**Kick-off memo: field robot for a plant-breeding station**

A plant-breeding station wants a four-wheel agricultural field robot that drives between maize rows by itself and scans the plants. We build to order for single customers, and expect one a year.

**Field**
- Rows stand 750 mm apart. With its wheels straight the robot may be 550 mm wide, 1,200 mm long and 600 mm high.
- It turns on the headland with a radius of 600 mm or less at its middle.
- Soil is loose, dusty or damp. We need 60 mm of clearance under the body. Each wheel must rise and fall over 30 mm on its own, so that a clod doesn't jolt the scanner.
- It reaches 1.5 m/s, climbs short banks of 15 degrees, and stays put there with the power off.
- Two people lift it into a van: 50 kg at most.

**Customer's equipment**
- Battery packs: 22.2 V, 10 Ah, 165 x 64 x 53 mm. One pack lasts 1.5 hours, with the robot driving a third of that time.
- Front laser scanner: 1.1 kg, 106 x 107 x 152 mm, four M5 threads in its back. Its scan height must change on command between 100 and 220 mm above ground.
- Rear laser scanner: 60 x 60 x 86 mm, 250 g.
- Computer board: 170 x 170 mm.

**Safety**
- An emergency stop on the robot in the manner of ISO 13850, and a second one by radio. Either stops it within 1 m on level ground from full speed. It must not restart by itself.

**Cost**
- 25,000 euros for parts and workshop hours, without the customer's equipment.

**Means**
- We are an ordinary special-machinery shop, with printers, welding, lathes, a press brake, mills and saws. Outside firms offer castings, mouldings, laser and water-jet cutting, gear cutting, grinding, circuit boards, plating and painting.

Whoever services it will be a technician at the station, with hand tools.

---

**What the field asks of the wheels**

I reckon with 42 kg, or 412 N. Loose soil resists with about 0.15 of that, 62 N. A 15 degree bank adds 107 N, so a climb needs about 170 N, or 14 N m at wheels of 170 mm. Each wheel carries about 103 N. For a hard landing on the bump stop I allow 650 N at one wheel.

**Steering both axles**

The wheelbase is 460 mm. With one axle steered by 30 degrees, the radius is 460/tan 30° = 800 mm, which fails. With both steered it is 230/tan 30° = 400 mm. So both axles steer, and the rear one is the front one turned half round. They can also crab.

**One motor instead of four**

Four wheel motors would each need only 3.6 N m, but also four gearboxes, controllers and brakes, with cables to steered wheels. The cost aim decides for one 220 W motor, one controller and one brake, with shafts to both axles.

The frame is an aluminium channel, open downward. Its inside width of 174.6 mm takes the 170 mm computer board, so the frame is also the computer's housing. Above the board's cooler only 17 mm stay free, too little for a drive shaft with its gears. The shaft therefore lies on top, and at each end a bevel pair and a roller chain bring the drive down to a differential.

The differential sits 30 mm above the wheel axis. Its housing ends 78 mm above ground; at axle height it would hang at 48 mm and miss the clearance.

**Gearing, grip and holding**

The spur pair 22:88, bevel pair 16:32 and chain 11:22 give 16:1. At 3,700 rpm the wheels turn at 231 rpm, or 2.06 m/s. At 90 % efficiency the motor's 0.57 N m become 8.2 N m, or 96 N at the ground: enough for level soil. Its 2.5 N m peak gives 36 N m, or 424 N, for banks.

If one axle takes the whole peak, its chain pulls 20 N m / 14.2 mm = 1.4 kN, against a breaking load of 4.4 kN. A half shaft then carries about 20 N m of its rated 25, but at full lock and droop up to 20/cos 44° = 28; the controller must limit the peak there.

With an open differential, one wheel in a hole takes the drive from its whole axle. Disc springs on bronze discs lock each axle with an estimated 4.2 N m, still to be tested.

A spring-applied 4 N m brake sits on the main shaft, where the 4:1 behind it makes 16 N m at the wheels, or 188 N. That holds 42 kg on asin(188/412) = 27 degrees.

**Keeping clods away from the scanner**

A rocking axle is simpler, but it has no springing and passes half of each clod on as a jolt. I choose double wishbones. Arms and half shaft have the same length and slope, so the shaft hardly slides as the wheel moves. The half shaft fills the space between the arms, so the damper stands on the upper arm and hangs between two cross beams, which A-shaped towers carry.

The arm swings 8 degrees down and 14 up, which moves the wheel by 41 mm. The spring (3 mm wire, 23 mm mean diameter, 9 coils) has 7.3 N/mm. Pressed by 15 mm, it gives 110 N, or 81 N at the wheel, roughly the wheel's share of the sprung mass. Arms and knuckles are 7075, milled from blocks.

**Turning the wheels at a standstill**

The tyre's middle lies 53 mm outside the kingpin. If both tyres of an axle slide instead of rolling, they need 2 x 0.7 x 103 N x 0.053 m = 7.6 N m. A 7 N m gearmotor through a 32:52 spur pair gives 11 N m at 130 degrees/s. Two cranks hold both tie rods between them, and pins stop the crank at 37 degrees each way.

**Moving the scanner**

A belt would need its own brake. A worm and a 12 x 4 lead screw hold the height without power, since the worm's efficiency of about 0.37 keeps it from being driven back. Scanner, carriage and guard weigh about 2 kg, or 20 N; the drive is rated at 100 N and moves 12 mm/s. The carriage runs on two 12 mm rods, and travels 164 mm.

**Where the electronics go**

All electronics in one box would need a second storey. The contactor alone is 60 mm high; with a 5 mm floor it would lift the stop button from 506 to 571 mm, close to the limit. So a flat box lies on top, and a second one hangs on the right flank with contactor, branch fuses and power board. The battery sits at the rear.

The stop button, the radio stop and a watchdog lie in one loop. Opening it cuts all four motors and lets the brake close; a reset switch must be worked before anything starts. CAN joins the drive and steering motors, the steering encoders and the controllers; Ethernet joins scanners and computer. Most cables pass the top box's floor in grommets, and those to the front scanner have slack for its travel.

The power board's leads carry different voltages. With two-pin plugs that are alike, a swap could burn a device or feed the brake past the stop loop, and marking alone wouldn't stop it. So each lead must be marked and also get a coded plug, which fits only its own socket; neither is in the model yet.

**Making one a year**

Nothing here pays for a mould or a pattern. Frame plates are laser-cut 6061, then drilled. Housings, pedestals and arms are milled, and shafts turned, with ground bearing seats. The frame parts weigh about 9 kg; in steel of the same sections they would weigh 26, and break the 50 kg limit. Gear covers are printed in PETG, and box panes are laser-cut acrylic.

Bevel gears, double Cardan shafts, chains, lead screw, dampers and fifth-scale tyres are bought. Dowels locate the drive line. Each dowelled pair is reamed together, which saves close tolerances but makes those pieces not interchangeable.

**Assembly and access**

The differentials go between their bulkheads and onto the channel. Main drive, cross shafts and chains follow, then the computer from below, arms and knuckles, steering, the gear covers' rims, the lift, dampers and towers. Side covers, battery cases and boxes come next, and gear hoods and wheels last.

For greasing and chain setting, the hoods come out to the left with the boxes in place. A flap and a side door open the boxes. Four screws open the battery case, which is slow for a pack change.

**Check against the brief**

- Width 550 mm: met, 500 over the tyres, and under 530 with 10 degrees of steering. At full lock it is about 560, so full lock belongs on the headland.
- Length 1,200 and height 600 mm: met, 1,045 and 506; with the lift up, the scanner's cable reaches about 540.
- Radius 600 mm: met by geometry. On the stops the inner wheels stand at 38 degrees and would turn about a point 456 mm from the robot's middle; the outer ones, at 30, about one at 236. So the tyres scrub.
- Clearance 60 mm: met under the body at standing height, 70; missed with all springs fully pressed, about 44. Outside the body the lower arms come down to 51 mm, the kingpin screws to 36, and the scanner's guard to 39 with the lift down. Before release I must ask the station whether the 60 mm have to hold on the bump stops too; if so, the body must stay 16 mm higher there, which takes a new suspension layout.
- Wheel travel 30 mm: met, 41; how much of a clod still reaches the scanner is to be tested.
- Speed 1.5 m/s: met, 2.06 at the motor's 24 V and about 1.9 at the battery's 22.2.
- Bank of 15 degrees: the brake holds up to 27 degrees; the tyres' grip on loose soil is to be tested. Climbing uses the motor's peak range; how long it may last is to be tested.
- Mass 50 kg: met on my estimate of about 42, slightly above my own aim of 40; to be weighed.
- Run time 1.5 h: probably just missed, to be tested. An estimated 93 W standing and 162 W driving average 116 W; 178 usable Wh last 1.53 h. Without halts it is 1.1 h. But this allows the drive 65 W, and 62 N at 1 m/s take 69 before the motor's losses, which bring the 1.53 h under 1.5; the standing load must come down.
- Scan height 100 to 220 mm: met, 82 to 246 at the window's middle.
- Stop within 1 m: to be tested. 2.06²/(2 x 4.5) = 0.47 m, plus the closing time; downhill it takes longer.
- Emergency stop: laid out for it, to be tested; the loop's performance level has yet to be worked out.
- Cost: not shown; parts and hours must be costed before release. The single drive motor, bought bevel gears and Cardan shafts, printed covers and the absence of tooling serve it.
- Dust and damp: not shown. The channel's fans have a filter, the side box's have none, flap and door lack seals, and the top box's front wall has an open window of 196 x 47 mm; a filter, seals and a cover must be added, then tried in the field.
- Service with hand tools: covers, boxes and chains need only keys and pliers. Pressed bearings and dowelled pieces need a workshop; I must ask the station whether that will do.

Weak spots: the outer Cardan joint comes within a degree of its 45 at full lock and droop. The side box clears a tyre by only about 3 mm at full lock and bump. Tolerances and caked soil can use up both gaps, so the stop pins must end the lock earlier; by how much is to be worked out. The model doesn't have the higher body yet: it still has the suspension that leaves about 44 mm under the body on the bump stops.

design.py (build123d, millimetres) builds the pieces and their assembly, and ends with product, the parts list, where each made piece names the folder of its shop programs. Part 1 of 5:

FILE: design.py
"""It drives toward -y; +x is its left."""
import math
from contextlib import contextmanager
from functools import cache

from build123d import *


X, Y, Z = Vector(1, 0, 0), Vector(0, 1, 0), Vector(0, 0, 1)
BOTH = (1, -1)
BASE = (Align.CENTER, Align.CENTER, Align.MIN)
T2, T3, T5, T6, T8, T10, T13, T16 = 1.9, 3.04, 4.76, 6.35, 7.94, 9.53, 12.7, 15.88  # stock plate
PITCH = {2.5: 0.45, 3: 0.5, 4: 0.7, 5: 0.8, 6: 1, 8: 1.25, 12: 1.5}
CORE = {2.5: 2.05, 3: 2.5, 4: 3.3, 5: 4.2, 6: 5, 8: 6.8, 12: 10.5}
CLEAR = {2.5: 2.9, 3: 3.4, 4: 4.5, 5: 5.5, 6: 6.6}
WASHERS = {3: (3.2, 7, 0.5), 4: (4.3, 9, 0.8), 5: (5.3, 10, 1), 6: (6.4, 12, 1.6)}
LEAD_IN, HOLE_LEAD_IN, EDGE = 0.5, 0.4, 0.15  # an end face that carries a bolt's preload only has its edges broken
PIN = 3  # ISO 8752 spring pins carry the torque of many hubs
DOWEL, DOWEL_L, DOWEL_SEAT = 3, 16, 2.98  # ISO 2338 dowels locate the drive line: a slip fit in the first piece, pressed into the second
# Each of these pairs is set and screwed together, reamed through both pieces to the seat's size, and marked; the slip fit is opened last
DOWELLED = [("Frame channel", piece) for piece in ("Inner bulkhead", "Motor bracket", "Brake bracket", "Pedestal")] + [("Differential housing", piece) for piece in ("Inner bulkhead", "Pedestal")]

# Wheels
WHEELBASE, TRACK = 460, 430
TYRE_D, TYRE_W, TYRE_MOUTH, STUD_H, STUDS, STUD_ROWS = 170, 70, 114, 3.5, 36, 9
AXLE_Z = TYRE_D / 2
RIM_D, RIM_WALL, RIM_W = 127, 3.175, 64
RIM_SEAT, STAR_PLAY = 122, 0.05  # the star is centred in this bore and stops on its shoulder
SPOKES, SPOKE_ROOT, SPOKE_TIP, STAR_AT = 3, 26, 17, 68
WHEEL_SQUARE, JOINT_SQUARE, GEAR_SQUARE, SQUARE_PLAY = 9, 10, 8, 0.12  # the square bores; each shaft's square is smaller by the play

# Frame channel, open downward
FRAME_W, FRAME_H, FRAME_WALL, FRAME_TOP = 190.5, 88.9, T8, 163
FRAME_BOTTOM, FLANK = FRAME_TOP - FRAME_H, FRAME_W / 2
BAY = 36  # half the room between an axle's bulkheads
FRAME_END = WHEELBASE / 2 - BAY - T10
BELLY_SCREWS = [(s * (FLANK - FRAME_WALL / 2), y) for s in BOTH for y in (-120, 0, 120)]
BELLY_EDGE = 0.4  # the cover's edges are broken on both faces
SIDE_COVERS = {1: (-105, 137, 140), -1: (-105, 137, 160)}  # from, to and top, on the left and the right flank
SIDE_COVER_BOTTOM, SIDE_COVER_T = 75, {1: 4, -1: 26}
SIDE_COVER_SCREWS = {1: [(-96, 80), (-20, 80), (128, 87), (128, 131)], -1: [(-96, 151), (-96, 87), (128, 87)]}
MAINBOARD_Y, MAINBOARD_Z = -30, FRAME_BOTTOM + 20
PORT_WINDOW = (MAINBOARD_Y - 79.4, MAINBOARD_Y + 79.4, MAINBOARD_Z - 2.2, MAINBOARD_Z + 42.3)  # the ATX port field, 158.75 x 44.45, in the left flank
PORT_HOOD, PORT_HOOD_T, PORT_HOOD_WALL = (-123, 63, 85, 150), 15, 2.5  # it shuts the window over the plugs, and keeps them in
PORT_GASKET, GASKET_T, GASKET_SEAT = (-113, 53, 88, 147), 2, 1.7  # squeezed by 15 per cent
COVER_NOTCH, PORT_HOOD_SCREWS = (78, 112), [(y, z) for y in (-118, 58) for z in (92, 142)]
PORTS = [(MAINBOARD_Y + y, MAINBOARD_Z + 20) for y in (-50, -20, 10, 40)]
PORT_X, NOSES = 85, {"Patch plug": (11.7, 8, 14), "USB plug": (12, 4.5, 9)}  # RJ45 and USB type A: width, height and depth
PORT_PLUGS = ["Patch plug"] + 3 * ["USB plug"]
PLUG_L, PLUG_TOP, LEAD_X, LEAD_D = 22, 15, 101, 4  # the plugs are angled, and their leads rise beside the flank
LEAD_GROMMET, LEAD_GROMMET_Z = (12, 8, 7.5), 142.5
FAN, FAN_T, FAN_PITCH = 50, 15, 40
FRAME_FANS = [(-42, 116), (12, 116)]  # under the right cover; they blow filtered air over the computer
FAN_ROOM, FAN_LEADS, FILTER_H = (-87, 85), (-15, 147), 14
AIR_WAYS = [(s * 32, y) for s in BOTH for y in (-140, -105, 125)]  # the air leaves through the gear covers, past the brake
GLAND_AT = (-64, 36)  # the computer's supply lead comes through the top

# Suspension. An axle's own frame has its origin on the floor and -y toward the robot's end
KINGPIN_X, PIVOT_X, DROOP = 162, 56, 30
LOWER_BALL_Z, UPPER_BALL_Z = 53, 138
ARM_L = math.hypot(KINGPIN_X - PIVOT_X, DROOP)
ARM_SLOPE = math.degrees(math.atan2(DROOP, KINGPIN_X - PIVOT_X))
ARM_RANGE = (-8, 14)  # 41 mm at the wheel
PIVOTS = [(s * PIVOT_X, z + DROOP) for s in BOTH for z in (LOWER_BALL_Z, UPPER_BALL_Z)]
END_SCREWS = [(s * (FLANK - FRAME_WALL / 2), z) for s in BOTH for z in (98, 116, 136)]
END_DOWELS = [(s * 52, FRAME_TOP - FRAME_WALL / 2) for s in BOTH]
BALL_D, BALL_W, EYE_W, ARM_TIP = 15.8, 22, 7, ARM_L - 21
RACE_D, ARM_EYE_D = 19, 26  # the upper arm carries the wheel's load, so its ball sits in the arm itself, under a shoulder
RACE_PRESS = 0.05  # off the ground, knuckle and wheel hang on this fit
ARM_HALF, EAR_W, TIP_HALF, PIVOT_PIN = BAY - 1.1, 12, 10, 5.97
BULKHEAD_HALF, BULKHEAD_TOP = 66, 177
DAMPER_TOP, DAMPER_LUG, DAMPER_EYE_W = (88, 284), (89, 17), 8  # the lug: along and above the upper arm
SLEEVE_D, SLEEVE_L, DAMPER_EYE_D = 10, DAMPER_EYE_W + 0.4, 15  # each damper bolt is tight on a sleeve, on which the eye turns; 7 kN press the spacers on it with 150 MPa
SPRING_D, SPRING_WIRE, SPRING_COILS, SPRING_FITTED, SPRING_FREE, SPRING_SEAT = 26, 3, 9, 78, 93, 26
TOWER_TOP, TOWER_HALF, TOWER_ARCH, TOWER_LEG, LEG_W, TOWER_FOOT, TOWER_KNEE = 303, 35, 17, 82, 18, 84, 160
LEG_SCREWS = (96, 148)
BEAM_Y, BEAM_BOTTOM, BEAM_SCREWS = 21, 265, (272, 296)
BEAM_MID = BEAM_Y + T10 / 2
KNUCKLE_BACK, KNUCKLE_FACE, PRONG_T, PRONG_HALF = 24, 50, 8.5, 7  # outward from the kingpin
HUB_W = 8  # each of the two hub bearings, and the spacers between them
KEEPERS = [(12, 12), (-12, -12)]  # screws whose heads keep the hub bearings in

# Drive: 22:88 spur pair, 16:32 bevel pairs and 11:22 chains, 16:1 in all
DIFF_Z = AXLE_Z + DROOP
SPUR_M, PINION_TEETH, GEAR_TEETH = 1, 22, 88
BEVEL_M, BEVEL_TEETH, CROWN_TEETH, BEVEL_FACE = 2, 16, 32, 10
DIFF_M, SIDE_TEETH, SPIDER_TEETH, DIFF_FACE = 2, 16, 10, 7
SIDE_TOE, SIDE_BACK, SPIDER_BACK, SPIDER_WASHER = 8, 14, 18, 0.8
CLUTCH_D, CLUTCH_T, CLUTCH_SPRING = 32, 1.52, 1.1  # each side gear's disc spring presses a bronze disc on the carrier with 860 N: 4.2 N m of locking an axle
CHAIN_PITCH, ROLLER, CHAIN_H, CHAIN_INSIDE, CHAIN_W, TOOTH_W = 8, 5, 7.1, 3, 8.6, 2.8  # ISO 606 05B-1
LINKS, SMALL_SPROCKET, LARGE_SPROCKET, CHAIN_CENTRES, CHAIN_X = 40, 11, 22, 92.8, -7  # the chain has 0.3 to spare
CHAIN_ROOM, WELL_R, HATCH_HALF, HATCH_SCREWS = 14, 34, 20, [(x, y) for x in (-24, 24) for y in (-18, 18)]
IDLER_TEETH, IDLER_Z, IDLER_SPACER = 12, 171, 4.5  # the idler runs on a ball bearing inside the chain, on the strand away from the bevel pinion
TENSIONER_X, TENSIONER_SCREW, TENSIONER_TRAVEL = CHAIN_X - 3 - IDLER_SPACER - T13 / 2, -15, 9  # its travel takes up 1.8 mm of chain, and bends it by 23 degrees
SHAFT_D, SHAFT_Z = 12, DIFF_Z + CHAIN_CENTRES
RATIO = GEAR_TEETH / PINION_TEETH * CROWN_TEETH / BEVEL_TEETH * LARGE_SPROCKET / SMALL_SPROCKET
MOTOR_X, MOTOR_FACE, MOTOR_SIDE, MOTOR_L = SPUR_M * (PINION_TEETH + GEAR_TEETH) / 2, 62, 75, 118
MOTOR_SHAFT, MOTOR_SPIGOT, MOTOR_SCREWS = 14, 32, [(a * 23, b * 23) for a in BOTH for b in BOTH]
SPUR_HUB_Y, SPUR_HUB_L, SPUR_W = MOTOR_FACE + T10 + 1.5, 10, 11
BRACKET_SCREWS, BRACKET_DOWELS, GEAR_RECESS = (-14, 30, 80), (8, 55), 4
MAIN_BAR, GEAR_SEAT, KEY_W, KEY_DEPTH = 17.462, 14, 5, 3  # DIN 6885 key
BRAKE_Y, BRAKE_D, BRAKE_L, BRAKE_CIRCLE, BRAKE_FLANGE, BRAKE_DISC, BRAKE_HUB = 150, 87, 42.3, 72, 6, 6, 18  # on the main shaft, under the rear cover
BRAKE_SCREWS, BRAKE_DOWELS, BRAKE_LEAD_Y, BRAKE_LEAD_Z = (-12, 28), (-38, 38), BRAKE_Y - 25, 178
HOUSING_W, HOUSING_BOTTOM, HOUSING_SCREWS, HOUSING_DOWELS = 40, 78, [(30, 96), (30, 138)], [(22, 154), (33, 117)]
SEAL_D, SEAL_W, SEAL_X = 28, 4, 32.5
KEY_WAY_W, KEY_WAY_X = 6.35, SEAL_X + SEAL_W  # a hex key reaches the Cardan hub's screw from below, and the seal's recess drains there
CARRIER_D, CARRIER_BORE, CARRIER_HALF, CARRIER_SEAT, CARRIER_END, LID_CIRCLE = 48, 35, 20.5, 22, 29, 41.5
PEDESTAL_H, PEDESTAL_SCREW, PEDESTAL_DOWEL, PEDESTAL_FOOT, MAIN_PEDESTAL_Y = SHAFT_Z - FRAME_TOP, 24, 30, 8, 48
CROSS_SEAT, SPIDER_SEAT, SPIDER_PIN_L = HOUSING_W - T13, 4.98, 45  # the spider pin is pressed into the carrier
CROWN_PIN, SPROCKET_PIN, BEVEL_PIN, MAIN_SHAFT_END = 23, 18, 40, 24
YOKE_L, YOKE_THROAT, YOKE_D, BOOT_FOLDS, BOOT_PITCH = 24, 12.5, 20, 5, 7
HUB_SCREW, SPLINE = 17, (44, 76)  # from the joint's centre: each hub's set screw stands 3 deep in a hole of its square, and the shaft slides in its middle
OUTPUT_COLLAR, OUTPUT_END = PIVOT_X - YOKE_L - 0.5, PIVOT_X - YOKE_THROAT - 1
STUB_START, STUB_END = YOKE_THROAT + 1, STAR_AT + T10 - 0.5
COVER_WALL, COVER_NOSE, COVER_HALF, COVER_LEFT, COVER_STEP = 2.4, WHEELBASE / 2 + 49, 58, 80, 176
COVERS = {-1: (58, 246), 1: (MOTOR_FACE + T10 + 0.5, 258)}  # inner end and height of the front and the rear gear cover
COVER_SCREWS = [(x, y) for x in (-COVER_HALF - 6, COVER_LEFT + 6) for y in (112, 168)]
COVER_SEAM, HOOD_JOINTS, HOOD_GAP = 186, (COVER_STEP + 22, COVER_NOSE - 17), 0.3  # above the seam each cover has two hoods, which come out to the left with the boxes in place
HOOD_SCREWS = {"shaft": [(COVER_LEFT, 120), (-COVER_HALF, 186)], "axle": [(s * COVER_HALF, 208) for s in BOTH]}
HOOD_SCREW_Z, HOOD_BOSS, HOOD_RAISED = COVER_SEAM + 6, (8, 11), 326
APRON_X, APRON_Y = HOUSING_W + 0.4 + COVER_WALL, WHEELBASE / 2 + BAY - 0.2  # between the arms each cover reaches down round the chain well

# Steering
STEER_POSE, STEER_RANGE = 20, 37
STEER_Y, CRANK_R, CRANK_Z, STEER_ARM, TIE_BALL_W = -92, 36, 148, (31, 35), 17  # the crank and the tie rods' ends
CRANK_BALL_Z = {1: CRANK_Z - TIE_BALL_W / 2, -1: CRANK_Z - 1.5 * TIE_BALL_W}  # both rods lie between two cranks, on one screw
TIE_BALL_Z = {s: z - 52.5 for s, z in CRANK_BALL_Z.items()}  # both rods slope alike: running straight, a wheel steers 1.8 degrees at most over its travel; at full lock a Cardan joint stays under 45
CRANK_HUB, CRANK_NOSE, STOP_PIN, STOP_PIN_L = (12, 10), (8, CRANK_R + 8), 6, 20
DECK_Z, DECK_END, DECK_ROOT = 160.5, -132, 44
DECK_TOP, HEAD_Z = DECK_Z + T10, 193
STEER_COLLAR = DECK_TOP + 1.5
HEAD_TOP, LOWER_CRANK_Z = HEAD_Z + T8, CRANK_Z - 2 * TIE_BALL_W - WASHERS[6][2] - T8  # a washer keeps the lower rod clear of its crank at full lock and droop
STEER_M, STEER_PINION, STEER_GEAR, STEER_TEETH_Z, STEER_W = 1.5, 32, 52, 180, 10  # tooth counts
STEER_MOTOR_X, STEER_MOTOR_D, STEER_MOTOR_L, STEER_SHAFT = STEER_M * (STEER_PINION + STEER_GEAR) / 2, 45, 128, 8
STEER_MOTOR_CIRCLE, ENCODER_CIRCLE, STEER_PIN_Z = 34, 46, 175.5
HEAD_POSTS = [(-50, STEER_Y), (42, -124), (37, -60)]
DECK_SCREWS, CHEEK_SCREWS, SHELF_SCREWS = (-28, 28), (-100, -122), (-145, -180)
CHEEK_END, CHEEK_TOP, NOSE_Y, NOSE_Z, NOSE_BAR = -190, 172, -162, 136, 31.75
NOSE_CROSS = [(10, 0), (0, 10), (-10, 0), (0, -10)]
INSIDE = FLANK - T8

# Lidar lift, about its lead screw
LIFT_Y, LIFT_LEAD, SPINDLE_D, SPINDLE_END = -424, 4, 12, 8
FOOT_TOP, LIFT_HEAD_Z, LIFT_HALF, ROD_X, ROD_D = 105, 326, 52, 38, 12
LIFT_TOP, ROD_PLAY, ROUND_POST = LIFT_HEAD_Z + T13, 0.04, 9.525
UPRIGHT_X, UPRIGHT_W = 39, 25.4
UPRIGHT_Y = -WHEELBASE / 2 + NOSE_Y + NOSE_BAR / 2 - LIFT_Y
BRACES, BRACE_Z = {1: 33, -1: -70}, 275
BRACE_L = -WHEELBASE / 2 - BEAM_Y - T10 - (LIFT_Y + UPRIGHT_Y + T10)
WORM_M, WORM_D, WORM_TEETH, WORM_Z, WORM_SHAFT = 1.5, 13.5, 27, 358, 6  # module and tooth count
WORM_SHAFT_GROUND, WORM_SHAFT_BAND = WORM_SHAFT + 0.006, 0.005  # k5: the bearings' inner rings hold the worm's thrust both ways
WORM_Y = (WORM_D + WORM_M * WORM_TEETH) / 2
BLOCK_X, LIFT_GEAR_X, LIFT_GEAR_W, LIFT_TEETH, LIFT_M, LIFT_MOTOR_X, LIFT_MOTOR_SHAFT = 32, 18, 6, 25, 1, 12, 4
ANGLE_H, ANGLE_W, ANGLE_WALL = 31.75, 19.05, 3.175
LIFT_MOTOR_Y = WORM_Y + LIFT_M * LIFT_TEETH
CARRIAGE_HALF, CARRIAGE_D, CARRIAGE_H, CARRIAGE_Z = 60, 38.1, 50.8, 160
NUT_D, NUT_FLANGE, NUT_SCREW, SPINDLE_SHIM = 18, 3.5, 14, 0.5
HOME_AT = (-24, -15)  # the home sensor looks down on the carriage through the head
LIFT_RANGE = (FOOT_TOP + 1 + SPINDLE_SHIM + NUT_FLANGE - CARRIAGE_Z, LIFT_HEAD_Z - 1 - CARRIAGE_H - CARRIAGE_Z)  # from the nut on the screw's shim to the upper bushes under the head
LIFT_MOTOR_L = 56
LIDAR_Y, LIDAR_Z, LIDAR_H, LIDAR_R, LIDAR_BACK = -80, 112, 152, 53, 54
LIDAR_SCREWS = [(s * 20, z) for s in BOTH for z in (172, 200)]
LIDAR_SOCKETS = [(28, 30), (-28, 30)]
CAGE_SCREWS, GUARD_SCREWS, BAND_SCREWS = [(-18, 170), (-18, 202)], (-8, -24), (-40, -60)
GUARD_Z, GUARD_H, GUARD_END, BAND_Z, BAND_H, BAND_END, BAND_HOLES, BAND_HOLE = 89, 23, 0, 166, 14, -30, 11, 7

# Top box
TUBE_W, TUBE_H, TUBE_WALL, TUBE_SCREW = 63.5, 31.75, 1.6, 70
CRUSH_D, CRUSH_SEAT = 8.4, 8.5  # the crush sleeves go in through the tube's lower wall
BOX_Z, FLOOR_T, PANE = TOWER_TOP + TUBE_H, 5, 4
BOX_HALF, BOX_FRONT, BOX_SPLIT, BOX_REAR, BOX_TOP = 198, -263, 237, 325, 414
BOX_FLOOR, WALL_TOP = BOX_Z + FLOOR_T, BOX_TOP - PANE
CUBE, CUBE_SKEW = 19.05, 3.5
CUBES = [(s * (BOX_HALF - PANE - CUBE / 2), y, z) for s in BOTH for y in (BOX_FRONT + PANE + CUBE / 2, BOX_SPLIT - CUBE / 2, BOX_REAR - PANE - CUBE / 2) for z in (BOX_FLOOR + CUBE / 2, WALL_TOP - CUBE / 2)]
CUBES += [(s * 128, BOX_FRONT + PANE + CUBE / 2, BOX_FLOOR + CUBE / 2) for s in BOTH]  # the front wall's feet, beside its opening
LID_POSTS, LOOM_AT, LOOM_SCREW = [(-101, -250), (70, 178)], (-152, 198), 20
STRIP_SCREWS, STRIP_Z = (-66, -22, 22, 66), 396
FRONT_PLATE, FRONT_PLATE_NOTCH, FRONT_PLATE_SCREW = (111, 164, 364, 408), (120, 390), (148, 399)
FRONT_SOCKETS = [(-160, 378), (-132, 378)]
HINGE_L, HINGE_LEAF, HINGE_T, HINGE_R, HINGE_PIN, HINGE_PITCH, HINGE_HOLE = 76, 18, 1.2, 2.5, 2.5, 25, 13
FLAP_HINGES, DOOR_HINGES, DOOR_GAP = (-113, 77), (-75, 76), 0.5
FLAP_OPEN, DOOR_OPEN = 157, 164  # the flap comes to rest on the side door, and the side door on the front tyre
MAGNET_D = 8  # two in each door hold it shut on the heads of countersunk steel screws
BOARD_L, BOARD_W, BOARD_T, BOARD_MARGIN, STANDOFF = 100, 80, 1.6, 5, 10
CONTROLLERS = [(-120, -120), (-120, 120)]
SWITCH_AT, IMU_AT, TERMINALS_AT, RADIO_AT, ISOLATOR_AT, ROUTER_AT = (15, -142), (160, 60), (0, 60), (138, 282), (-20, 290), (130, -20)
FLOOR_WAYS = [(-150, -20), (-150, 20), (50, -45), (120, -222), (-120, 222), (-120, 290), (70, 290), (116, 104)]  # cable holes
WAY_D = 22
TIES = {"scanner data": (6, 81, -226), "scanner supply": (4, 140, -166), "front steering": (6, 20, 28), "rear steering": (6, 4, 94)}  # cable, x and y of each strain relief
TIE_BASE = 3
TERMINAL_WAYS = {"5 V": (0,), "12 V": (1, 2, 3, 4), "motors": (6, 7, 8), "sensors": (10, 11)}  # from the right; a free way parts the rails of 22.2 V from their neighbours
PANEL_Z, PANEL_HALF, PANEL_FRONT, PANEL_REAR, POST_AT = 470, 100, 182, 266, (85, 254)
STOP_AT, TOGGLE_AT, DISPLAY_AT = (52, 221), (-82, 240), (-40, 222)
RESET_AT, RELEASE_AT = (12, 205), (12, 235)
POST_FOOT = (62, 96, 200, 264)  # each post stands on a plate that the box's bolts clamp to the support
PANEL_BOARD = (70, 50)
CONTROLLER_PLUGS = {"motor": (-24, -32), "bus in": (0, -32), "bus out": (25, -32), "supply": (-25, 32), "sensors": (0, 32), "computer": (27, 29), "enable": (-44, -4), "safety": (-44, 14)}
PANEL_PLUGS = {"loom": (-10, -17), "display": (10, -17), "switches": (0, 17)}

# Side box on the right flank
HANGER, HANGERS = 10, [(x, y) for x in (-166, -130) for y in (-120, 120)]  # spacers under the top box
SIDE_OUT, SIDE_IN, SIDE_FRONT, SIDE_REAR, SIDE_BOTTOM, SIDE_TOP, RAIL = -201, -FLANK - T10 - T2, -165, 145, 200, BOX_Z - HANGER - T5, 12.7  # its floor clears the tyre at full lock and full bump together
RAIL_L, SIDE_MID = SIDE_REAR - SIDE_FRONT - 2 * T5, (SIDE_FRONT + SIDE_REAR) / 2
LOWER_RAILS = [(x, SIDE_BOTTOM + RAIL / 2) for x in (SIDE_OUT + HINGE_LEAF + RAIL / 2, SIDE_IN - RAIL / 2)]  # the outer one stands back behind the hinges' nuts
UPPER_RAILS = [(x, SIDE_TOP - RAIL / 2) for x in (SIDE_OUT + RAIL / 2, SIDE_IN - RAIL / 2)]
RAILS, RAIL_FLAT, RAIL_SIDE = UPPER_RAILS + LOWER_RAILS, 130, 116  # screws from above or below, and from the side
STAYS, STAY_SCREW = [SIDE_MID + s * RAIL_SIDE for s in BOTH], 149  # two bars carry the side box on the channel
FANS = [(-148, 239), (-148, 292)]
DOOR_TAB = (-78, -26, 286, 318)
POWER_BOARD, POWER_AT, CONTACTOR_AT, BACK_WAY, BACK_WAY_D, REAR_WAY = (160, 92), (-45, 260), (-146, 92), (70, 275), 26, (-160, 290)
BRANCH_FUSES = {"steering": (-146, 54), "power board": (-146, 127)}
POWER_PLUGS = {"battery": (-68, 22), "computer": (-68, -2), "coil": (-68, -24), "brake": (-32, -40), "stop": (-48, 38), "sensors": (-22, 38), "12 V": (4, 38), "5 V": (30, 38), "radio": (54, 38), "upper fan": (70, 20), "lower fan": (70, -20), "safety": (30, -40)}

# Rear shelf and housings
SHELF_Y, SHELF_TOP = (366, 470), CHEEK_TOP + T5
CASE_HALF, CASE_WALL, CASE_FRONT, FUSE_CASE_REAR, BATTERY_CASE_REAR, FUSE_CASE_TOP, BATTERY_CASE_TOP = 98, 2.4, 366, 406, 446, 218.5, 278.5
BATTERY, RIBBON_W, RIBBON_T, CASE_PAD = (165, 64, 53), 25, 0.5, 8.5
REAR_LIDAR_Y = 440
PLUG_AT, PLUG_WAY = Vector(-152, 418, 176), Vector(0, -0.8, -0.6)  # the battery plug hangs on its leads


# Features that many pieces share

def keep_blank(p):
    """Notes the body as it is before holes, flats and teeth go in."""
    if not hasattr(p, "holes"):
        p.holes, p.blank = [], p.part


def hole_size(kind, d):
    return CLEAR[d] if kind in ("clear", "sunk") else d


def holes(p, kind, d, points, along, depth, tag=None, blind=False):
    """Holes that start at the points. kind: drill, ream or bore (d across); clear, sunk or tap (for a screw of size d; a "strike" is countersunk too)."""
    keep_blank(p)
    r = hole_size(kind, d) / 2
    mouth = 1.12 * d - r if kind == "sunk" or tag == "strike" else HOLE_LEAD_IN * (kind in ("ream", "bore"))
    outline = [(r + mouth, 0)] + [(r, mouth)] * bool(mouth) + [(r, depth)]
    if blind and kind == "tap":
        outline += [(CORE[d] / 2, depth), (CORE[d] / 2, depth + 2 * PITCH[d])]
    if blind and kind == "ream":
        outline[-1:] = [(r, depth + 0.5), (r - 0.1, depth + 0.5), (r - 0.1, depth + 1)]
    outline.append((0, outline[-1][1] + 0.6 * outline[-1][0] * blind))
    cutter = Solid.revolve(Face(Wire.make_polygon([(0, 0, 0), *[(x, 0, z) for x, z in outline]])), 360, Axis.Z)
    p.holes += [dict(kind=kind, d=d, at=Vector(at), along=along, depth=depth, tag=tag, blind=blind) for at in points]
    add([Plane(at, z_dir=along) * cutter for at in points], mode=Mode.SUBTRACT)


def cross_pin(p, z, d):
    """The hole for a spring pin, along x through a hub or shaft of diameter d."""
    holes(p, "drill", PIN, [(d / 2, 0, z)], -X, d, "pin")


def dowel_holes(p, points, along, thickness, tag="dowels"):
    holes(p, "ream", DOWEL, points, along, thickness, tag)


def dowel_seats(p, points, along, first, wall=None):
    """For dowels that come through a piece `first` thick; they are blind unless the wall is given."""
    holes(p, "ream", DOWEL_SEAT, points, along, wall or DOWEL_L - first + 1, blind=not wall)


def finished(p):
    """The piece, with its blank, its turned profile and its list of holes."""
    keep_blank(p)
    part = p.part
    part.blank, part.holes, part.profile = p.blank, p.holes, getattr(p, "profile", None)
    return part


def turned(p, profile):
    """Revolves (radius, z) about z."""
    p.profile = profile
    revolve(Face(Wire.make_polygon([(r, 0, z) for r, z in profile])), Axis.Z)


def steps(z, *lengths, bore=0, c=LEAD_IN):
    """The profile of a stepped round from z on: (diameter, z at its end) for each step, with a chamfer c at both ends."""
    outline = []
    for d, end in lengths:
        outline, z = outline + [(d / 2, z), (d / 2, end)], end
    (r0, z0), (r1, z1) = outline[0], outline[-1]
    inside = [(bore / 2 + c, z1), (bore / 2, z1 - c), (bore / 2, z0 + c), (bore / 2 + c, z0)] if bore else [(0, z1), (0, z0)]
    return [(r0 - c, z0), (r0, z0 + c), *outline[1:-1], (r1, z1 - c), (r1 - c, z1), *inside]


def outline(points, radius=0):
    """A polygon with round corners; a third number is that corner's own radius."""
    with BuildSketch() as s:
        Polygon(*[p[:2] for p in points], align=None)
        for p in points:
            if r := p[2] if len(p) > 2 else radius:
                fillet(s.vertices().sort_by_distance((p[0], p[1], 0))[0], r)
    return s.sketch


def both_sides(half):
    """Completes an outline that is symmetric about its second axis."""
    return [*half, *[(-p[0], *p[1:]) for p in half[::-1] if p[0]]]


def span(u0, u1, v0, v1, radius=0):
    return outline([(u0, v0), (u1, v0), (u1, v1), (u0, v1)], radius)


def across_x(sketch, x0, x1, mode=Mode.ADD):
    """Extrudes a sketch in (y, z) from x0 to x1."""
    extrude(Plane.YZ.offset(x0) * sketch, x1 - x0, X, mode=mode)


def across_y(sketch, y0, y1, mode=Mode.ADD):
    """Extrudes a sketch in (x, z) from y0 to y1."""
    extrude(Plane.XZ.offset(-y0) * sketch, y1 - y0, Y, mode=mode)


def across_z(sketch, z0, z1, mode=Mode.ADD):
    extrude(Plane.XY.offset(z0) * sketch, z1 - z0, Z, mode=mode)


def disc(d, u=0, v=0):
    with BuildSketch() as s:
        with Locations((u, v)):
            Circle(d / 2)
    return s.sketch


def hexagon(flats):
    with BuildSketch() as s:
        RegularPolygon(flats / 2, 6, major_radius=False)
    return s.sketch


def square(side):
    return span(-side / 2, side / 2, -side / 2, side / 2)


def mill_square(p, bore, z0, z1):
    """Four flats that slide into a square bore."""
    keep_blank(p)
    across_z(square(4 * bore) - square(bore - SQUARE_PLAY), z0, z1, Mode.SUBTRACT)


def polar(r, degrees):
    return r * math.cos(math.radians(degrees)), r * math.sin(math.radians(degrees))


def circle_of(d, count, start=0):
    return [polar(d / 2, start + 360 * k / count) for k in range(count)]


def corners(length, width):
    return [(a * length / 2, b * width / 2) for a in BOTH for b in BOTH]


def board_holes(length, width):
    return corners(length - 2 * BOARD_MARGIN, width - 2 * BOARD_MARGIN)


BACKLASH = 0.1


def involute_teeth(module, teeth, backlash=BACKLASH):
    """The outline of a 20 degree spur gear, with a tooth on +x."""
    pitch = module * teeth / 2
    base, root, tip = pitch * math.cos(math.radians(20)), pitch - 1.25 * module, pitch + module
    roll = lambda r: math.tan(a := math.acos(min(base / r, 1))) - a
    half = lambda r: math.degrees((math.pi * module - 2 * backlash) / (4 * pitch) + roll(pitch) - roll(r))
    radii = [root, *[r for r in (pitch - 0.75 * module, pitch - 0.25 * module, pitch + 0.35 * module)], tip]
    edges = []
    for k in range(teeth):
        rise, fall = [[Vector(polar(r, 360 * k / teeth + way * half(r))) for r in radii] for way in (-1, 1)]
        edges += [Edge.make_line(*rise[:2]), Edge.make_three_point_arc(rise[1], rise[3], rise[4]), Edge.make_line(rise[4], fall[4]),
                  Edge.make_three_point_arc(fall[4], fall[3], fall[1]), Edge.make_line(fall[1], fall[0]),
                  Edge.make_line(fall[0], polar(root, 360 * (k + 1) / teeth - half(root)))]
    return Face(Wire(edges))


def spur_gear(p, module, teeth, width, bore, hub, hub_l, collar=0):
    """Teeth from z = 0 up, the hub below. With a collar that long above the teeth, it lies between two bearings' inner rings."""
    tip = module * (teeth + 2)
    body = [(hub, 0), (tip, width)]
    turned(p, steps(-hub_l, *([(15.5, 1 - hub_l), *body, (15.5, width + collar)] if collar else body), bore=bore))
    keep_blank(p)
    across_z(disc(tip + 2) - involute_teeth(module, teeth), 0, width, Mode.SUBTRACT)


def bevel_gear(module, teeth, mate, face, rear):
    """A straight bevel gear with its apex at the origin and a tooth on +x; rear is the profile behind the teeth."""
    cone = math.atan2(teeth, mate)
    reach, base = module * teeth / 2 / math.sin(cone), math.asin(math.sin(cone) * math.cos(math.radians(20)))
    root, tip = cone - math.atan(1.25 * module / reach), cone + math.atan(0.95 * module / reach)
    roll = lambda g: math.acos(math.cos(g) / math.cos(base)) / math.sin(base) - math.acos(math.tan(base) / math.tan(g)) if g > base else 0
    half = lambda g: math.degrees((math.pi - 0.16) / (2 * teeth) + roll(cone) - roll(g))
    levels = [root + (tip - root) * f for f in (0, 0.35, 0.68, 1)]
    star = [polar(math.tan(g), 360 * k / teeth + way * half(g)) for k in range(teeth) for way, order in ((-1, levels), (1, levels[::-1])) for g in order]
    on_cone = lambda g, r: (r / math.cos(g - cone) * math.sin(g), r / math.cos(g - cone) * math.cos(g))
    toe_root, toe_tip, heel_tip, heel_root = on_cone(root - 0.01, reach - face), on_cone(tip + 0.01, reach - face), on_cone(tip + 0.01, reach), on_cone(root - 0.01, reach)
    add(Solid.make_loft([Wire.make_polygon([(x * z, y * z, z) for x, y in star]) for z in (toe_tip[1] - 1, heel_root[1] + 1)], ruled=True))
    revolve(Face(Wire.make_polygon([(r, 0, z) for r, z in [(0, toe_root[1]), toe_root, toe_tip, heel_tip, heel_root, (0, heel_root[1])]])), Axis.Z, mode=Mode.INTERSECT)
    revolve(Face(Wire.make_polygon([(r, 0, z) for r, z in [(0, heel_root[1]), (rear[0][0], heel_root[1]), *rear, (0, rear[-1][1])]])), Axis.Z)
    return toe_root[1]


# Standard parts

SOCKET_KEY = {2.5: 2, 3: 2.5, 4: 3, 5: 4, 6: 5}
CAP_HEAD = {2.5: 4.5, 3: 5.5, 4: 7, 5: 8.5, 6: 10}
SMALL_KEY = {3: 2, 4: 2.5, 5: 3}


def make_screw(standard, d, length):
    r, c = d / 2, min(0.12 * d, 0.6)
    shank = [(0, -length), (r - c, -length), (r, c - length)]
    with BuildPart() as p:
        if standard == "ISO4762":
            turned(p, [*shank, (r, 0), (CAP_HEAD[d] / 2, 0), (CAP_HEAD[d] / 2, 0.9 * d), (CAP_HEAD[d] / 2 - 0.09 * d, d), (0, d)])
            across_z(hexagon(SOCKET_KEY[d]), 0.45 * d, d, Mode.SUBTRACT)
        elif standard == "ISO7380":
            turned(p, [*shank, (r, 0), (0.95 * d, 0), (0.95 * d, 0.08 * d), (0.86 * d, 0.22 * d), (0.39 * d, 0.55 * d), (0, 0.55 * d)])
            across_z(hexagon(SMALL_KEY[d]), 0.22 * d, d, Mode.SUBTRACT)
        elif standard == "ISO10642":
            turned(p, [*shank, (r, -0.62 * d), (1.12 * d, 0), (0, 0)])
            across_z(hexagon(SMALL_KEY[d]), -0.44 * d, 0, Mode.SUBTRACT)
        else:
            turned(p, [*shank, (r, 0), (0, 0)])
            if standard == "ISO4026":
                across_z(hexagon(r), -0.39 * length, 0, Mode.SUBTRACT)
    return p.part


def make_nut(d, flats, height):
    with BuildPart() as p:
        across_z(hexagon(flats) - disc(d), 0, height)
    return p.part


def make_lock_nut():
    with BuildPart() as p:
        across_z(hexagon(5.5), 0, 2.4)
        turned(p, [(0, 2.4), (2.6, 2.4), (2.2, 4), (0, 4)])
        across_z(disc(3), 0, 4, Mode.SUBTRACT)
    return p.part


def make_cable_gland():
    with BuildPart() as p:
        turned(p, [(0, -8), (6, -8), (6, 5.5), (8.35, 5.5), (8.35, 16), (7.95, 17.1), (6, 22), (0, 22)])
        across_z(hexagon(15), 0, 3.5)
        across_z(disc(5.8), -8, 22, Mode.SUBTRACT)
    return p.part


def make_magnet():
    with BuildPart() as p:
        Cylinder(MAGNET_D / 2, PANE, align=BASE)
        chamfer(p.edges().filter_by(GeomType.CIRCLE), 0.15)
    return p.part


def make_ring(bore, outside, length):
    with BuildPart() as p:
        across_z(disc(outside) - disc(bore), 0, length)
    return p.part


def make_wing_nut():
    with BuildPart() as p:
        Cone(4, 3.2, 5.2, align=BASE)
        across_y(outline(both_sides([(3, 1.8), (7.7, 5), (10, 9.2), (6.8, 10.4), (2.6, 5.2)])), -0.8, 0.8)
        across_z(disc(4), 0, 11, Mode.SUBTRACT)
    return p.part


BEARINGS = {"626": (6, 10.2, 19, 6), "6001": (12, 17.1, 28, 8), "6804": (20, 23.8, 32, 7), "6901": (12, 15.8, 24, 6), "6902": (15, 19.2, 28, 7)}  # bore, inner ring, outside, width


def seat_of(size):
    """The K7 bore that holds a bearing's outer ring."""
    return BEARINGS[size][2] - 0.01


def bearing_seat(p, size, at, along, thickness):
    """A seat in a plate, with a shoulder for the outer ring."""
    _, _, outside, width = BEARINGS[size]
    holes(p, "drill", outside - 4, [at], along, thickness)
    holes(p, "bore", seat_of(size), [at], along, width)


def make_bearing_ring(size, outer):
    bore, between, outside, width = BEARINGS[size]
    return make_ring(between + 0.1, outside, width) if outer else make_ring(bore, between, width)


def make_bush(bore, length):
    """A flanged plain bush: the flange seats on z = 0 and the body, 0.04 over its hole, goes down."""
    outside, flange = bore + 2.04, {6: 12, 8: 15, 12: 20}[bore]
    with BuildPart() as p:
        turned(p, [(bore / 2, 1 - length), (outside / 2 - 0.3, 1 - length), (outside / 2, 1.5 - length), (outside / 2, 0), (flange / 2, 0), (flange / 2, 1), (bore / 2, 1)])
    return p.part


def make_spring_pin(length):
    with BuildPart() as p:
        across_z(disc(PIN) - disc(PIN - 1.2) - span(-0.18, 0.18, -PIN, 0), -length, 0)
    return p.part


def make_dowel(d, length):
    with BuildPart() as p:
        turned(p, steps(0, (d, length)))
    return p.part


# Frame

def make_frame_channel():
    inner = FLANK - FRAME_WALL
    with BuildPart() as p:
        across_y(outline(both_sides([(FLANK, FRAME_TOP), (FLANK, FRAME_BOTTOM), (inner, FRAME_BOTTOM), (inner, FRAME_TOP - FRAME_WALL)])), -FRAME_END, FRAME_END)
        across_z(span(-18, 18, SPUR_HUB_Y + SPUR_HUB_L - 3, SPUR_HUB_Y + SPUR_HUB_L + SPUR_W + 3, 6), FRAME_TOP - GEAR_RECESS, FRAME_TOP, Mode.SUBTRACT)  # room for the main gear
        across_x(span(*PORT_WINDOW, 6), inner, FLANK, Mode.SUBTRACT)
        for y, z in FRAME_FANS:
            across_x(disc(FAN - 6, y, z), -FLANK, -inner, Mode.SUBTRACT)
        holes(p, "tap", 3, [(-FLANK, y + u, z + v) for y, z in FRAME_FANS for u, v in corners(FAN_PITCH, FAN_PITCH)], X, FRAME_WALL)
        holes(p, "drill", 8, [(-FLANK, *FAN_LEADS)], X, FRAME_WALL)
        holes(p, "drill", 20, [(x, y, FRAME_TOP) for x, y in AIR_WAYS], -Z, FRAME_WALL)
        holes(p, "tap", 5, [(-FLANK, y, STAY_SCREW) for y in STAYS], X, FRAME_WALL)
        holes(p, "tap", 12, [(*GLAND_AT, FRAME_TOP)], -Z, FRAME_WALL)
        for y, screws, dowels in ((MOTOR_FACE, BRACKET_SCREWS, BRACKET_DOWELS), (BRAKE_Y, BRAKE_SCREWS, BRAKE_DOWELS)):
            holes(p, "clear", 5, [(x, y + T10 / 2, FRAME_TOP - FRAME_WALL) for x in screws], Z, FRAME_WALL, "brackets")
            dowel_holes(p, [(x, y + T10 / 2, FRAME_TOP - FRAME_WALL) for x in dowels], Z, FRAME_WALL, "bracket dowels" if y == MOTOR_FACE else "brake dowels")
        holes(p, "tap", 3, [(x, y, FRAME_BOTTOM) for x, y in BELLY_SCREWS], Z, 8, blind=True)
        for s in BOTH:
            holes(p, "tap", 5, [(x * PEDESTAL_SCREW, s * (WHEELBASE / 2 - MAIN_PEDESTAL_Y - T13 / 2), FRAME_TOP) for x in BOTH], -Z, FRAME_WALL)
            dowel_seats(p, [(x * PEDESTAL_DOWEL, s * (WHEELBASE / 2 - MAIN_PEDESTAL_Y - T13 / 2), FRAME_TOP) for x in BOTH], -Z, PEDESTAL_FOOT, FRAME_WALL)
            dowel_seats(p, [(x, s * FRAME_END, z) for x, z in END_DOWELS], -s * Y, T10)
            holes(p, "tap", 4, [(x, s * y, FRAME_TOP) for x, y in COVER_SCREWS], -Z, FRAME_WALL)
            holes(p, "tap", 4, [(x, s * FRAME_END, z) for x, z in END_SCREWS], -s * Y, 12, blind=True)
            holes(p, "tap", 5, [(s * FLANK, end * (WHEELBASE / 2 - TOWER_LEG), z) for end in BOTH for z in LEG_SCREWS], -s * X, FRAME_WALL)
            holes(p, "tap", 4, [(s * FLANK, y, z) for y, z in SIDE_COVER_SCREWS[s] + PORT_HOOD_SCREWS * (s > 0)], -s * X, FRAME_WALL)
    return finished(p)


MAINBOARD_HOLES = [(85 - v, 85 - u) for u, v in ((6.35, 10.16), (163.83, 33.02), (6.35, 165.1), (163.83, 165.1))]  # mini-ITX, with its ports toward +x
DRIVE_HOLES = [(x, s * 61.72 / 2) for x in (-36, 40.6) for s in BOTH]  # SFF-8201, the underside of a 2.5 inch drive
SUPPLY_Y, DRIVE_Y = -150, 120


def make_belly_cover():
    with BuildPart() as p:
        across_z(span(-FLANK, FLANK, -FRAME_END, FRAME_END, 2), -T2, 0)
        chamfer(p.edges().filter_by(Axis.Z, reverse=True), BELLY_EDGE)
        holes(p, "clear", 3, [(x, y, -T2) for x, y in BELLY_SCREWS], Z, T2, "frame")
        holes(p, "clear", 3, [(x, MAINBOARD_Y + y, -T2) for x, y in MAINBOARD_HOLES], Z, T2, "posts")
        holes(p, "clear", 3, [(s * 40, SUPPLY_Y, -T2) for s in BOTH], Z, T2, "supply")
        holes(p, "clear", 3, [(x, DRIVE_Y + y, -T2) for x, y in DRIVE_HOLES], Z, T2, "drive")
    return finished(p)

def side_cover(p, side):
    """A cover that lies on the flank, with its rim at z = 0; x runs along the robot, y up."""
    start, end, top = SIDE_COVERS[side]
    across_z(span(*sorted((side * start, side * end)), SIDE_COVER_BOTTOM, top, 3), 0, SIDE_COVER_T[side])
    chamfer(p.edges().group_by(Axis.Z)[-1], 1)
    holes(p, "clear", 4, [(side * y, z, SIDE_COVER_T[side]) for y, z in SIDE_COVER_SCREWS[side]], -Z, SIDE_COVER_T[side], "frame")


def make_left_side_cover():
    """It lies under and behind the hood of the computer's ports."""
    front, back, sill = PORT_HOOD[0], PORT_HOOD[1] + 0.5, PORT_HOOD[2] - 0.5
    (notch, ledge), top = COVER_NOTCH, SIDE_COVERS[1][2] + 5
    with BuildPart() as p:
        side_cover(p, 1)
        across_z(outline([(front, sill), (back, sill, 3), (back, ledge, 3), (notch, ledge, 3), (notch, top), (front, top)]), 0, SIDE_COVER_T[1], Mode.SUBTRACT)
    return finished(p)


def make_port_hood():
    """It goes on after the plugs: each lead lies in a notch that is open toward the flank, with its grommet in a pocket."""
    (width, height, depth), (y0, y1, z0, z1), lintel = LEAD_GROMMET, PORT_GASKET, PORT_WINDOW[3]
    with BuildPart() as p:
        across_z(span(*PORT_HOOD, 5), 0, PORT_HOOD_T)
        chamfer(p.edges().group_by(Axis.Z)[-1], 1)
        across_z(span(*PORT_WINDOW, 6), 0, PORT_HOOD_T - PORT_HOOD_WALL, Mode.SUBTRACT)
        across_z(span(y0 - 0.3, y1 + 0.3, z0 - 0.3, z1 + 0.3), 0, GASKET_SEAT, Mode.SUBTRACT)
        for y, _ in PORTS:
            across_z(Pos(y, LEAD_GROMMET_Z) * span(-width / 2, width / 2, -height / 2, height / 2), 0, GASKET_T + depth, Mode.SUBTRACT)
            across_z(span(y - LEAD_D / 2 - 0.5, y + LEAD_D / 2 + 0.5, lintel - 1, PORT_HOOD[3]), 0, LEAD_X - FLANK + LEAD_D / 2 + 0.5, Mode.SUBTRACT)
        holes(p, "clear", 4, [(y, z, PORT_HOOD_T) for y, z in PORT_HOOD_SCREWS], -Z, PORT_HOOD_T, "frame")
    return finished(p)


def make_port_gasket():
    with BuildPart() as p:
        across_z(span(*PORT_GASKET, 1) - span(*PORT_WINDOW, 6), 0, GASKET_T)
    return finished(p)


def make_lead_grommet():
    """It stands on z = 0, and is put round a lead that runs along y."""
    width, height, depth = LEAD_GROMMET
    with BuildPart() as p:  # its slit is left out
        across_y(span(-width / 2, width / 2, 0, depth) - disc(LEAD_D - 0.1, 0, depth / 2), -height / 2, height / 2)
    return p.part


def make_port_plug(kind):
    """Its nose goes down from z = 0, and its lead leaves toward +y."""
    width, height, depth = NOSES[kind]
    with BuildPart() as p:
        across_z(span(-8, 8, -7, PLUG_TOP, 2), 0, PLUG_L)
        across_z(span(-width / 2, width / 2, -height / 2, height / 2), -depth, 0)
    return p.part


def make_right_side_cover():
    """It houses the fans, which draw from below through the filter."""
    depth, top = SIDE_COVER_T[-1], SIDE_COVERS[-1][2]
    with BuildPart() as p:
        side_cover(p, -1)
        across_z(span(-FAN_ROOM[1], -FAN_ROOM[0], SIDE_COVER_BOTTOM - 1, top - 4), 0, depth - COVER_WALL, Mode.SUBTRACT)
        across_z(span(-STAYS[0] - 11, -STAYS[0] + 11, STAY_SCREW - 11, top + 1), 0, depth, Mode.SUBTRACT)  # room for the side box's stay
    return finished(p)


def make_air_filter():
    with BuildPart() as p:
        across_z(span(-FAN_ROOM[1], -FAN_ROOM[0], SIDE_COVER_BOTTOM, SIDE_COVER_BOTTOM + FILTER_H), 0, SIDE_COVER_T[-1] - COVER_WALL)
    return p.part


def bulkhead_holes(p, y, along):
    holes(p, "ream", 6, [(x, y, z) for x, z in PIVOTS], along, T10)
    holes(p, "sunk", 5, [(s * x, y, z) for s in BOTH for x, z in HOUSING_SCREWS], along, T10, "housing")


def make_inner_bulkhead():
    with BuildPart() as p:
        across_y(outline(both_sides([(FLANK, FRAME_BOTTOM), (FLANK, FRAME_TOP), (BULKHEAD_HALF, FRAME_TOP, 2), (BULKHEAD_HALF, BULKHEAD_TOP, 6), (DECK_ROOT + 1, BULKHEAD_TOP, 6), (DECK_ROOT + 1, FRAME_TOP, 2)])), 0, T10)
        bulkhead_holes(p, T10, -Y)
        holes(p, "clear", 4, [(x, 0, z) for x, z in END_SCREWS], Y, T10, "frame")
        dowel_holes(p, [(x, 0, z) for x, z in END_DOWELS], Y, T10, "frame dowels")
        for s in BOTH:
            dowel_holes(p, [(s * x, T10, z) for x, z in HOUSING_DOWELS], -Y, T10, f"housing dowels {s}")
    return finished(p)


def make_outer_bulkhead():
    with BuildPart() as p:
        across_y(outline(both_sides([(BULKHEAD_HALF, FRAME_BOTTOM, 6), (BULKHEAD_HALF, 94, 4), (42, 100, 6), (42, 150, 6), (BULKHEAD_HALF, 157, 4), (BULKHEAD_HALF, BULKHEAD_TOP, 6), (DECK_ROOT + 1, BULKHEAD_TOP, 6), (DECK_ROOT + 1, DECK_Z, 0.8)])), -T10, 0)
        bulkhead_holes(p, -T10, Y)
        holes(p, "tap", 5, [(x, -T10 / 2, DECK_Z) for x in DECK_SCREWS], -Z, 12, blind=True)
        for s in BOTH:
            holes(p, "tap", 4, [(s * BULKHEAD_HALF, -T10 / 2, z) for x, z in PIVOTS[:2]], -s * X, BULKHEAD_HALF - PIVOT_X - 0.6, "pins")
    return finished(p)


def make_damper_tower():
    out, inner, spring = TOWER_LEG + LEG_W / 2, TOWER_LEG - LEG_W / 2, BEAM_BOTTOM + 2
    with BuildPart() as p:
        across_x(outline(both_sides([(TOWER_HALF, TOWER_TOP, 6), (TOWER_HALF, spring + 2, 20), (out, TOWER_KNEE + 2, 40), (out, TOWER_FOOT, 5), (inner, TOWER_FOOT, 5),
                                     (inner, TOWER_KNEE - 2, 25), (TOWER_ARCH, spring - 1, 10), (TOWER_ARCH, TOWER_TOP - 11, 16)])), 0, T10)
        holes(p, "clear", 5, [(T10, s * TOWER_LEG, z) for s in BOTH for z in LEG_SCREWS], -X, T10, "legs")
        holes(p, "clear", 4, [(T10, s * BEAM_MID, z) for s in BOTH for z in BEAM_SCREWS], -X, T10, "beams")
    return finished(p)


def make_cross_beam():
    """One of its damper holes is tapped and the other plain: the two beams of an axle face each other."""
    with BuildPart() as p:
        across_y(outline(both_sides([(FLANK, TOWER_TOP), (FLANK, BEAM_BOTTOM), (74, BEAM_BOTTOM, 4), (68, BEAM_BOTTOM + 4, 4)])), 0, T10)
        holes(p, "clear", 6, [(DAMPER_TOP[0], T10, DAMPER_TOP[1])], -Y, T10, "damper")
        holes(p, "tap", 6, [(-DAMPER_TOP[0], T10, DAMPER_TOP[1])], -Y, T10)
        holes(p, "clear", 5, [(-x, 0, BRACE_Z) for x in BRACES.values()], Y, T10, "braces")
        holes(p, "tap", 5, [(s * TUBE_SCREW, T10 / 2, TOWER_TOP) for s in BOTH], -Z, 10, blind=True)
        for s in BOTH:
            holes(p, "tap", 4, [(s * FLANK, T10 / 2, z) for z in BEAM_SCREWS], -s * X, 12, blind=True)
    return finished(p)


def make_cheek():
    """Lies about x = 0 and serves on either side."""
    back = -TOWER_LEG + LEG_W / 2
    with BuildPart() as p:
        across_x(outline([(back, TOWER_FOOT), (back, CHEEK_TOP), (CHEEK_END, CHEEK_TOP), (CHEEK_END, 122), (-128, TOWER_FOOT, 12)], 4), -T8 / 2, T8 / 2)
        holes(p, "tap", 5, [(T8 / 2, -TOWER_LEG, z) for z in LEG_SCREWS], -X, T8)
        holes(p, "clear", 5, [(T8 / 2, y, DECK_Z + T10 / 2) for y in CHEEK_SCREWS], -X, T8, "deck")
        holes(p, "clear", 6, [(T8 / 2, NOSE_Y, NOSE_Z)], -X, T8, "nose")
        holes(p, "clear", 4, [(T8 / 2, NOSE_Y + y, NOSE_Z + z) for y, z in NOSE_CROSS], -X, T8, "cross")
        holes(p, "tap", 4, [(0, y, CHEEK_TOP) for y in SHELF_SCREWS], -Z, 9, blind=True)
    return finished(p)


def make_nose_bar():
    with BuildPart() as p:
        across_x(square(NOSE_BAR), -INSIDE, INSIDE)
        holes(p, "tap", 5, [(s * UPRIGHT_X, NOSE_BAR / 2, z) for s in BOTH for z in (-8, 8)], -Y, 13, blind=True)
        for s in BOTH:
            holes(p, "tap", 6, [(s * INSIDE, 0, 0)], -s * X, 14, blind=True)
            holes(p, "tap", 4, [(s * INSIDE, y, z) for y, z in NOSE_CROSS], -s * X, 10, blind=True)
    return finished(p)


@cache
def gear_shell(end):
    """The whole cover over the angle gears at the front (end -1) or the rear (1), about the robot's middle."""
    inner, top = COVERS[end]
    shoulder = WHEELBASE / 2 - BAY - T10 - 2

    def hood(wall):
        facet, h, left, nose, high = 20 - 0.6 * wall, COVER_HALF - wall, COVER_LEFT - wall, COVER_NOSE - wall, top - wall
        with BuildPart() as room:
            across_z(outline([(x, end * y) for x, y in ((-h, inner + wall), (left, inner + wall), (left, COVER_STEP - wall / 2), (h, COVER_STEP + 22 - wall / 2), (h, nose - 14), (h - 14, nose), (14 - h, nose), (-h, nose - 14))]), FRAME_TOP - wall, high)
            across_y(outline([(-h, 0), (left, 0), (left, high - facet), (left - facet, high), (facet - h, high), (-h, high - facet)]), -COVER_NOSE, COVER_NOSE, Mode.INTERSECT)
            across_x(outline([(end * y, z) for y, z in ((0, 0), (nose, 0), (nose, high - 0.7 * facet), (nose - 0.7 * facet, high), (0, high))]), -FLANK, FLANK, Mode.INTERSECT)
        return room.part

    def over_arms(wall):
        """The room that the arms need, on both sides of the apron and beyond it."""
        with BuildPart() as room:
            across_z(span(-FLANK, FLANK, *sorted((end * (shoulder - wall), end * (COVER_NOSE + 1))))
                     - span(wall - APRON_X, APRON_X - wall, *sorted((0, end * (APRON_Y - wall)))), FRAME_TOP - 5, BULKHEAD_TOP + 1.5 + wall)
        return room.part

    solid, hollow = hood(0) - over_arms(0), hood(COVER_WALL) - over_arms(COVER_WALL)
    with BuildPart() as p:
        add(solid)
        for x, y in COVER_SCREWS:
            across_z(span(x - 7, x + 7, end * y - 7, end * y + 7, 2), FRAME_TOP, FRAME_TOP + 5)
        add(hollow, mode=Mode.SUBTRACT)
        wall = sorted((end * inner, end * (inner + COVER_WALL)))
        if end < 0:
            across_y(span(-11, 11, FRAME_TOP - 11, SHAFT_Z + 11, 10), *wall, Mode.SUBTRACT)  # the main shaft passes
        else:
            across_y(span(-26, COVER_LEFT + 1, FRAME_TOP, SHAFT_Z + 31), wall[0], wall[1] + 4, Mode.SUBTRACT)  # the motor bracket closes this end
    return p.part


def above_seam(end, y0, y1, mode):
    across_z(span(-FLANK, FLANK, *sorted((end * y0, end * y1))), COVER_SEAM, TOWER_TOP, mode)


def gear_cover(end):
    """The rim and the nose, which stay on the frame."""
    depth, width = HOOD_BOSS
    with BuildPart() as p:
        add(gear_shell(end))
        above_seam(end, 0, HOOD_JOINTS[1], Mode.SUBTRACT)
        for x, y in HOOD_SCREWS["shaft"] + HOOD_SCREWS["axle"]:
            s = math.copysign(1, x)
            face, foot = x - s * COVER_WALL, FRAME_TOP if y < COVER_STEP else BULKHEAD_TOP + 1.5
            across_x(span(end * y - width / 2, end * y + width / 2, foot, HOOD_SCREW_Z + width / 2), *sorted((face, face - s * depth)))
            holes(p, "drill", 5, [(face, end * y, HOOD_SCREW_Z)], -s * X, depth, "inserts")
        if end > 0:
            holes(p, "drill", 4, [(-COVER_HALF, BRAKE_LEAD_Y, BRAKE_LEAD_Z)], X, COVER_WALL)
        holes(p, "clear", 4, [(x, end * y, FRAME_TOP + 5) for x, y in COVER_SCREWS], -Z, 5, "frame")
    return finished(p)


def gear_hood(end, kind):
    """The shaft hood lifts off beside the cross beams; the axle hood then slides out from under them, and follows it."""
    first, second = HOOD_JOINTS
    with BuildPart() as p:
        add(gear_shell(end))
        above_seam(end, *((0, first) if kind == "shaft" else (first + HOOD_GAP, second - HOOD_GAP)), Mode.INTERSECT)
        for x, y in HOOD_SCREWS[kind]:
            holes(p, "clear", 4, [(x, end * y, HOOD_SCREW_Z)], -math.copysign(1, x) * X, COVER_WALL, "cover")
    return finished(p)


def make_front_gear_cover():
    return gear_cover(-1)


def make_rear_gear_cover():
    return gear_cover(1)


def make_front_shaft_hood():
    return gear_hood(-1, "shaft")


def make_rear_shaft_hood():
    return gear_hood(1, "shaft")


def make_front_axle_hood():
    return gear_hood(-1, "axle")


def make_rear_axle_hood():
    return gear_hood(1, "axle")


# Drive

def make_drive_motor():
    """Its flange lies on z = 0, the shaft points to +z and the plug box to +y."""
    half = MOTOR_SIDE / 2
    with BuildPart() as p:
        across_z(span(-half, half, -half, half, 9), -MOTOR_L, 0)
        for x in BOTH:
            for y in (-20, -10, 0):
                across_z(span(x * half - 1.5, x * half + 1.5, y - 2, y + 2), -MOTOR_L + 12, -10, Mode.SUBTRACT)
        across_z(span(-26, 26, half - 1, half + 13, 3), -MOTOR_L, -MOTOR_L + 52)
        across_z(disc(MOTOR_SPIGOT - 0.04), 0, 3)
        for x in (-13, 13):
            across_y(disc(16, x, -MOTOR_L + 24), half + 13, half + 22)  # supply and CAN sockets
        across_z(disc(MOTOR_SHAFT + 0.1), -30, 3, Mode.SUBTRACT)
        holes(p, "tap", 5, [(x, y, 0) for x, y in MOTOR_SCREWS], -Z, 12, blind=True)
    return finished(p)


def make_drive_motor_shaft():
    with BuildPart() as p:
        turned(p, steps(-29.9, (MOTOR_SHAFT - 0.01, 32)))
        cross_pin(p, SPUR_HUB_Y + SPUR_HUB_L / 2 - MOTOR_FACE, MOTOR_SHAFT)
    return finished(p)


def make_motor_bracket():
    top = SHAFT_Z + MOTOR_SIDE / 2
    with BuildPart() as p:
        across_y(outline([(-24, FRAME_TOP, 0), (MOTOR_X + MOTOR_SIDE / 2, FRAME_TOP, 0), (MOTOR_X + MOTOR_SIDE / 2, top), (14, top), (-24, SHAFT_Z + 16)], 9), 0, T10)
        across_y(disc(24, 0, SHAFT_Z), 0, T10, Mode.SUBTRACT)
        holes(p, "bore", MOTOR_SPIGOT, [(MOTOR_X, 0, SHAFT_Z)], Y, T10)
        holes(p, "bore", seat_of("6902"), [(0, 0, SHAFT_Z)], Y, BEARINGS["6902"][3])
        holes(p, "clear", 5, [(MOTOR_X + x, T10, SHAFT_Z + z) for x, z in MOTOR_SCREWS], -Y, T10, "motor")
        holes(p, "tap", 5, [(x, T10 / 2, FRAME_TOP) for x in BRACKET_SCREWS], Z, 10, blind=True)
        dowel_seats(p, [(x, T10 / 2, FRAME_TOP) for x in BRACKET_DOWELS], Z, FRAME_WALL)
    return finished(p)


def make_motor_pinion():
    with BuildPart() as p:
        spur_gear(p, SPUR_M, PINION_TEETH, SPUR_W, MOTOR_SHAFT, 19, SPUR_HUB_L)
        cross_pin(p, -SPUR_HUB_L / 2, 19)
    return finished(p)


def make_main_gear():
    with BuildPart() as p:
        spur_gear(p, SPUR_M, GEAR_TEETH, SPUR_W, GEAR_SEAT, 24, SPUR_HUB_L)
        holes(p, "drill", 18, [(x, y, SPUR_W) for x, y in circle_of(52, 6, 30)], -Z, SPUR_W)
        cross_pin(p, -SPUR_HUB_L / 2, 24)
    return finished(p)


KEY_Y = BRAKE_Y - BRAKE_FLANGE - BRAKE_HUB / 2


def key_plan():
    with BuildSketch() as s:
        SlotOverall(BRAKE_HUB, KEY_W, rotation=90)
    return s.sketch


def make_main_shaft():
    """Each bearing is pressed on a short seat, up to a shoulder."""
    half, shoulder = WHEELBASE / 2 - MAIN_SHAFT_END, WHEELBASE / 2 - MAIN_PEDESTAL_Y - BEARINGS["6901"][3]
    seat, _, _, width = BEARINGS["6902"]
    with BuildPart() as p:
        turned(p, steps(-half, (SHAFT_D, -shoulder), (GEAR_SEAT, 2 - shoulder), (MAIN_BAR, MOTOR_FACE), (seat, MOTOR_FACE + width + 1), (GEAR_SEAT - 0.02, shoulder), (SHAFT_D, half)))
        across_x(Pos(0, KEY_Y) * key_plan(), GEAR_SEAT / 2 - KEY_DEPTH, GEAR_SEAT, Mode.SUBTRACT)
        for s in BOTH:
            cross_pin(p, s * (WHEELBASE / 2 - BEVEL_PIN), SHAFT_D)
        cross_pin(p, SPUR_HUB_Y + SPUR_HUB_L / 2, GEAR_SEAT)
    return finished(p)


def make_brake_key():
    with BuildPart() as p:
        across_x(key_plan(), GEAR_SEAT / 2 - KEY_DEPTH, GEAR_SEAT / 2 - KEY_DEPTH + KEY_W)
    return p.part


BRAKE_HOLES = circle_of(BRAKE_CIRCLE, 3)
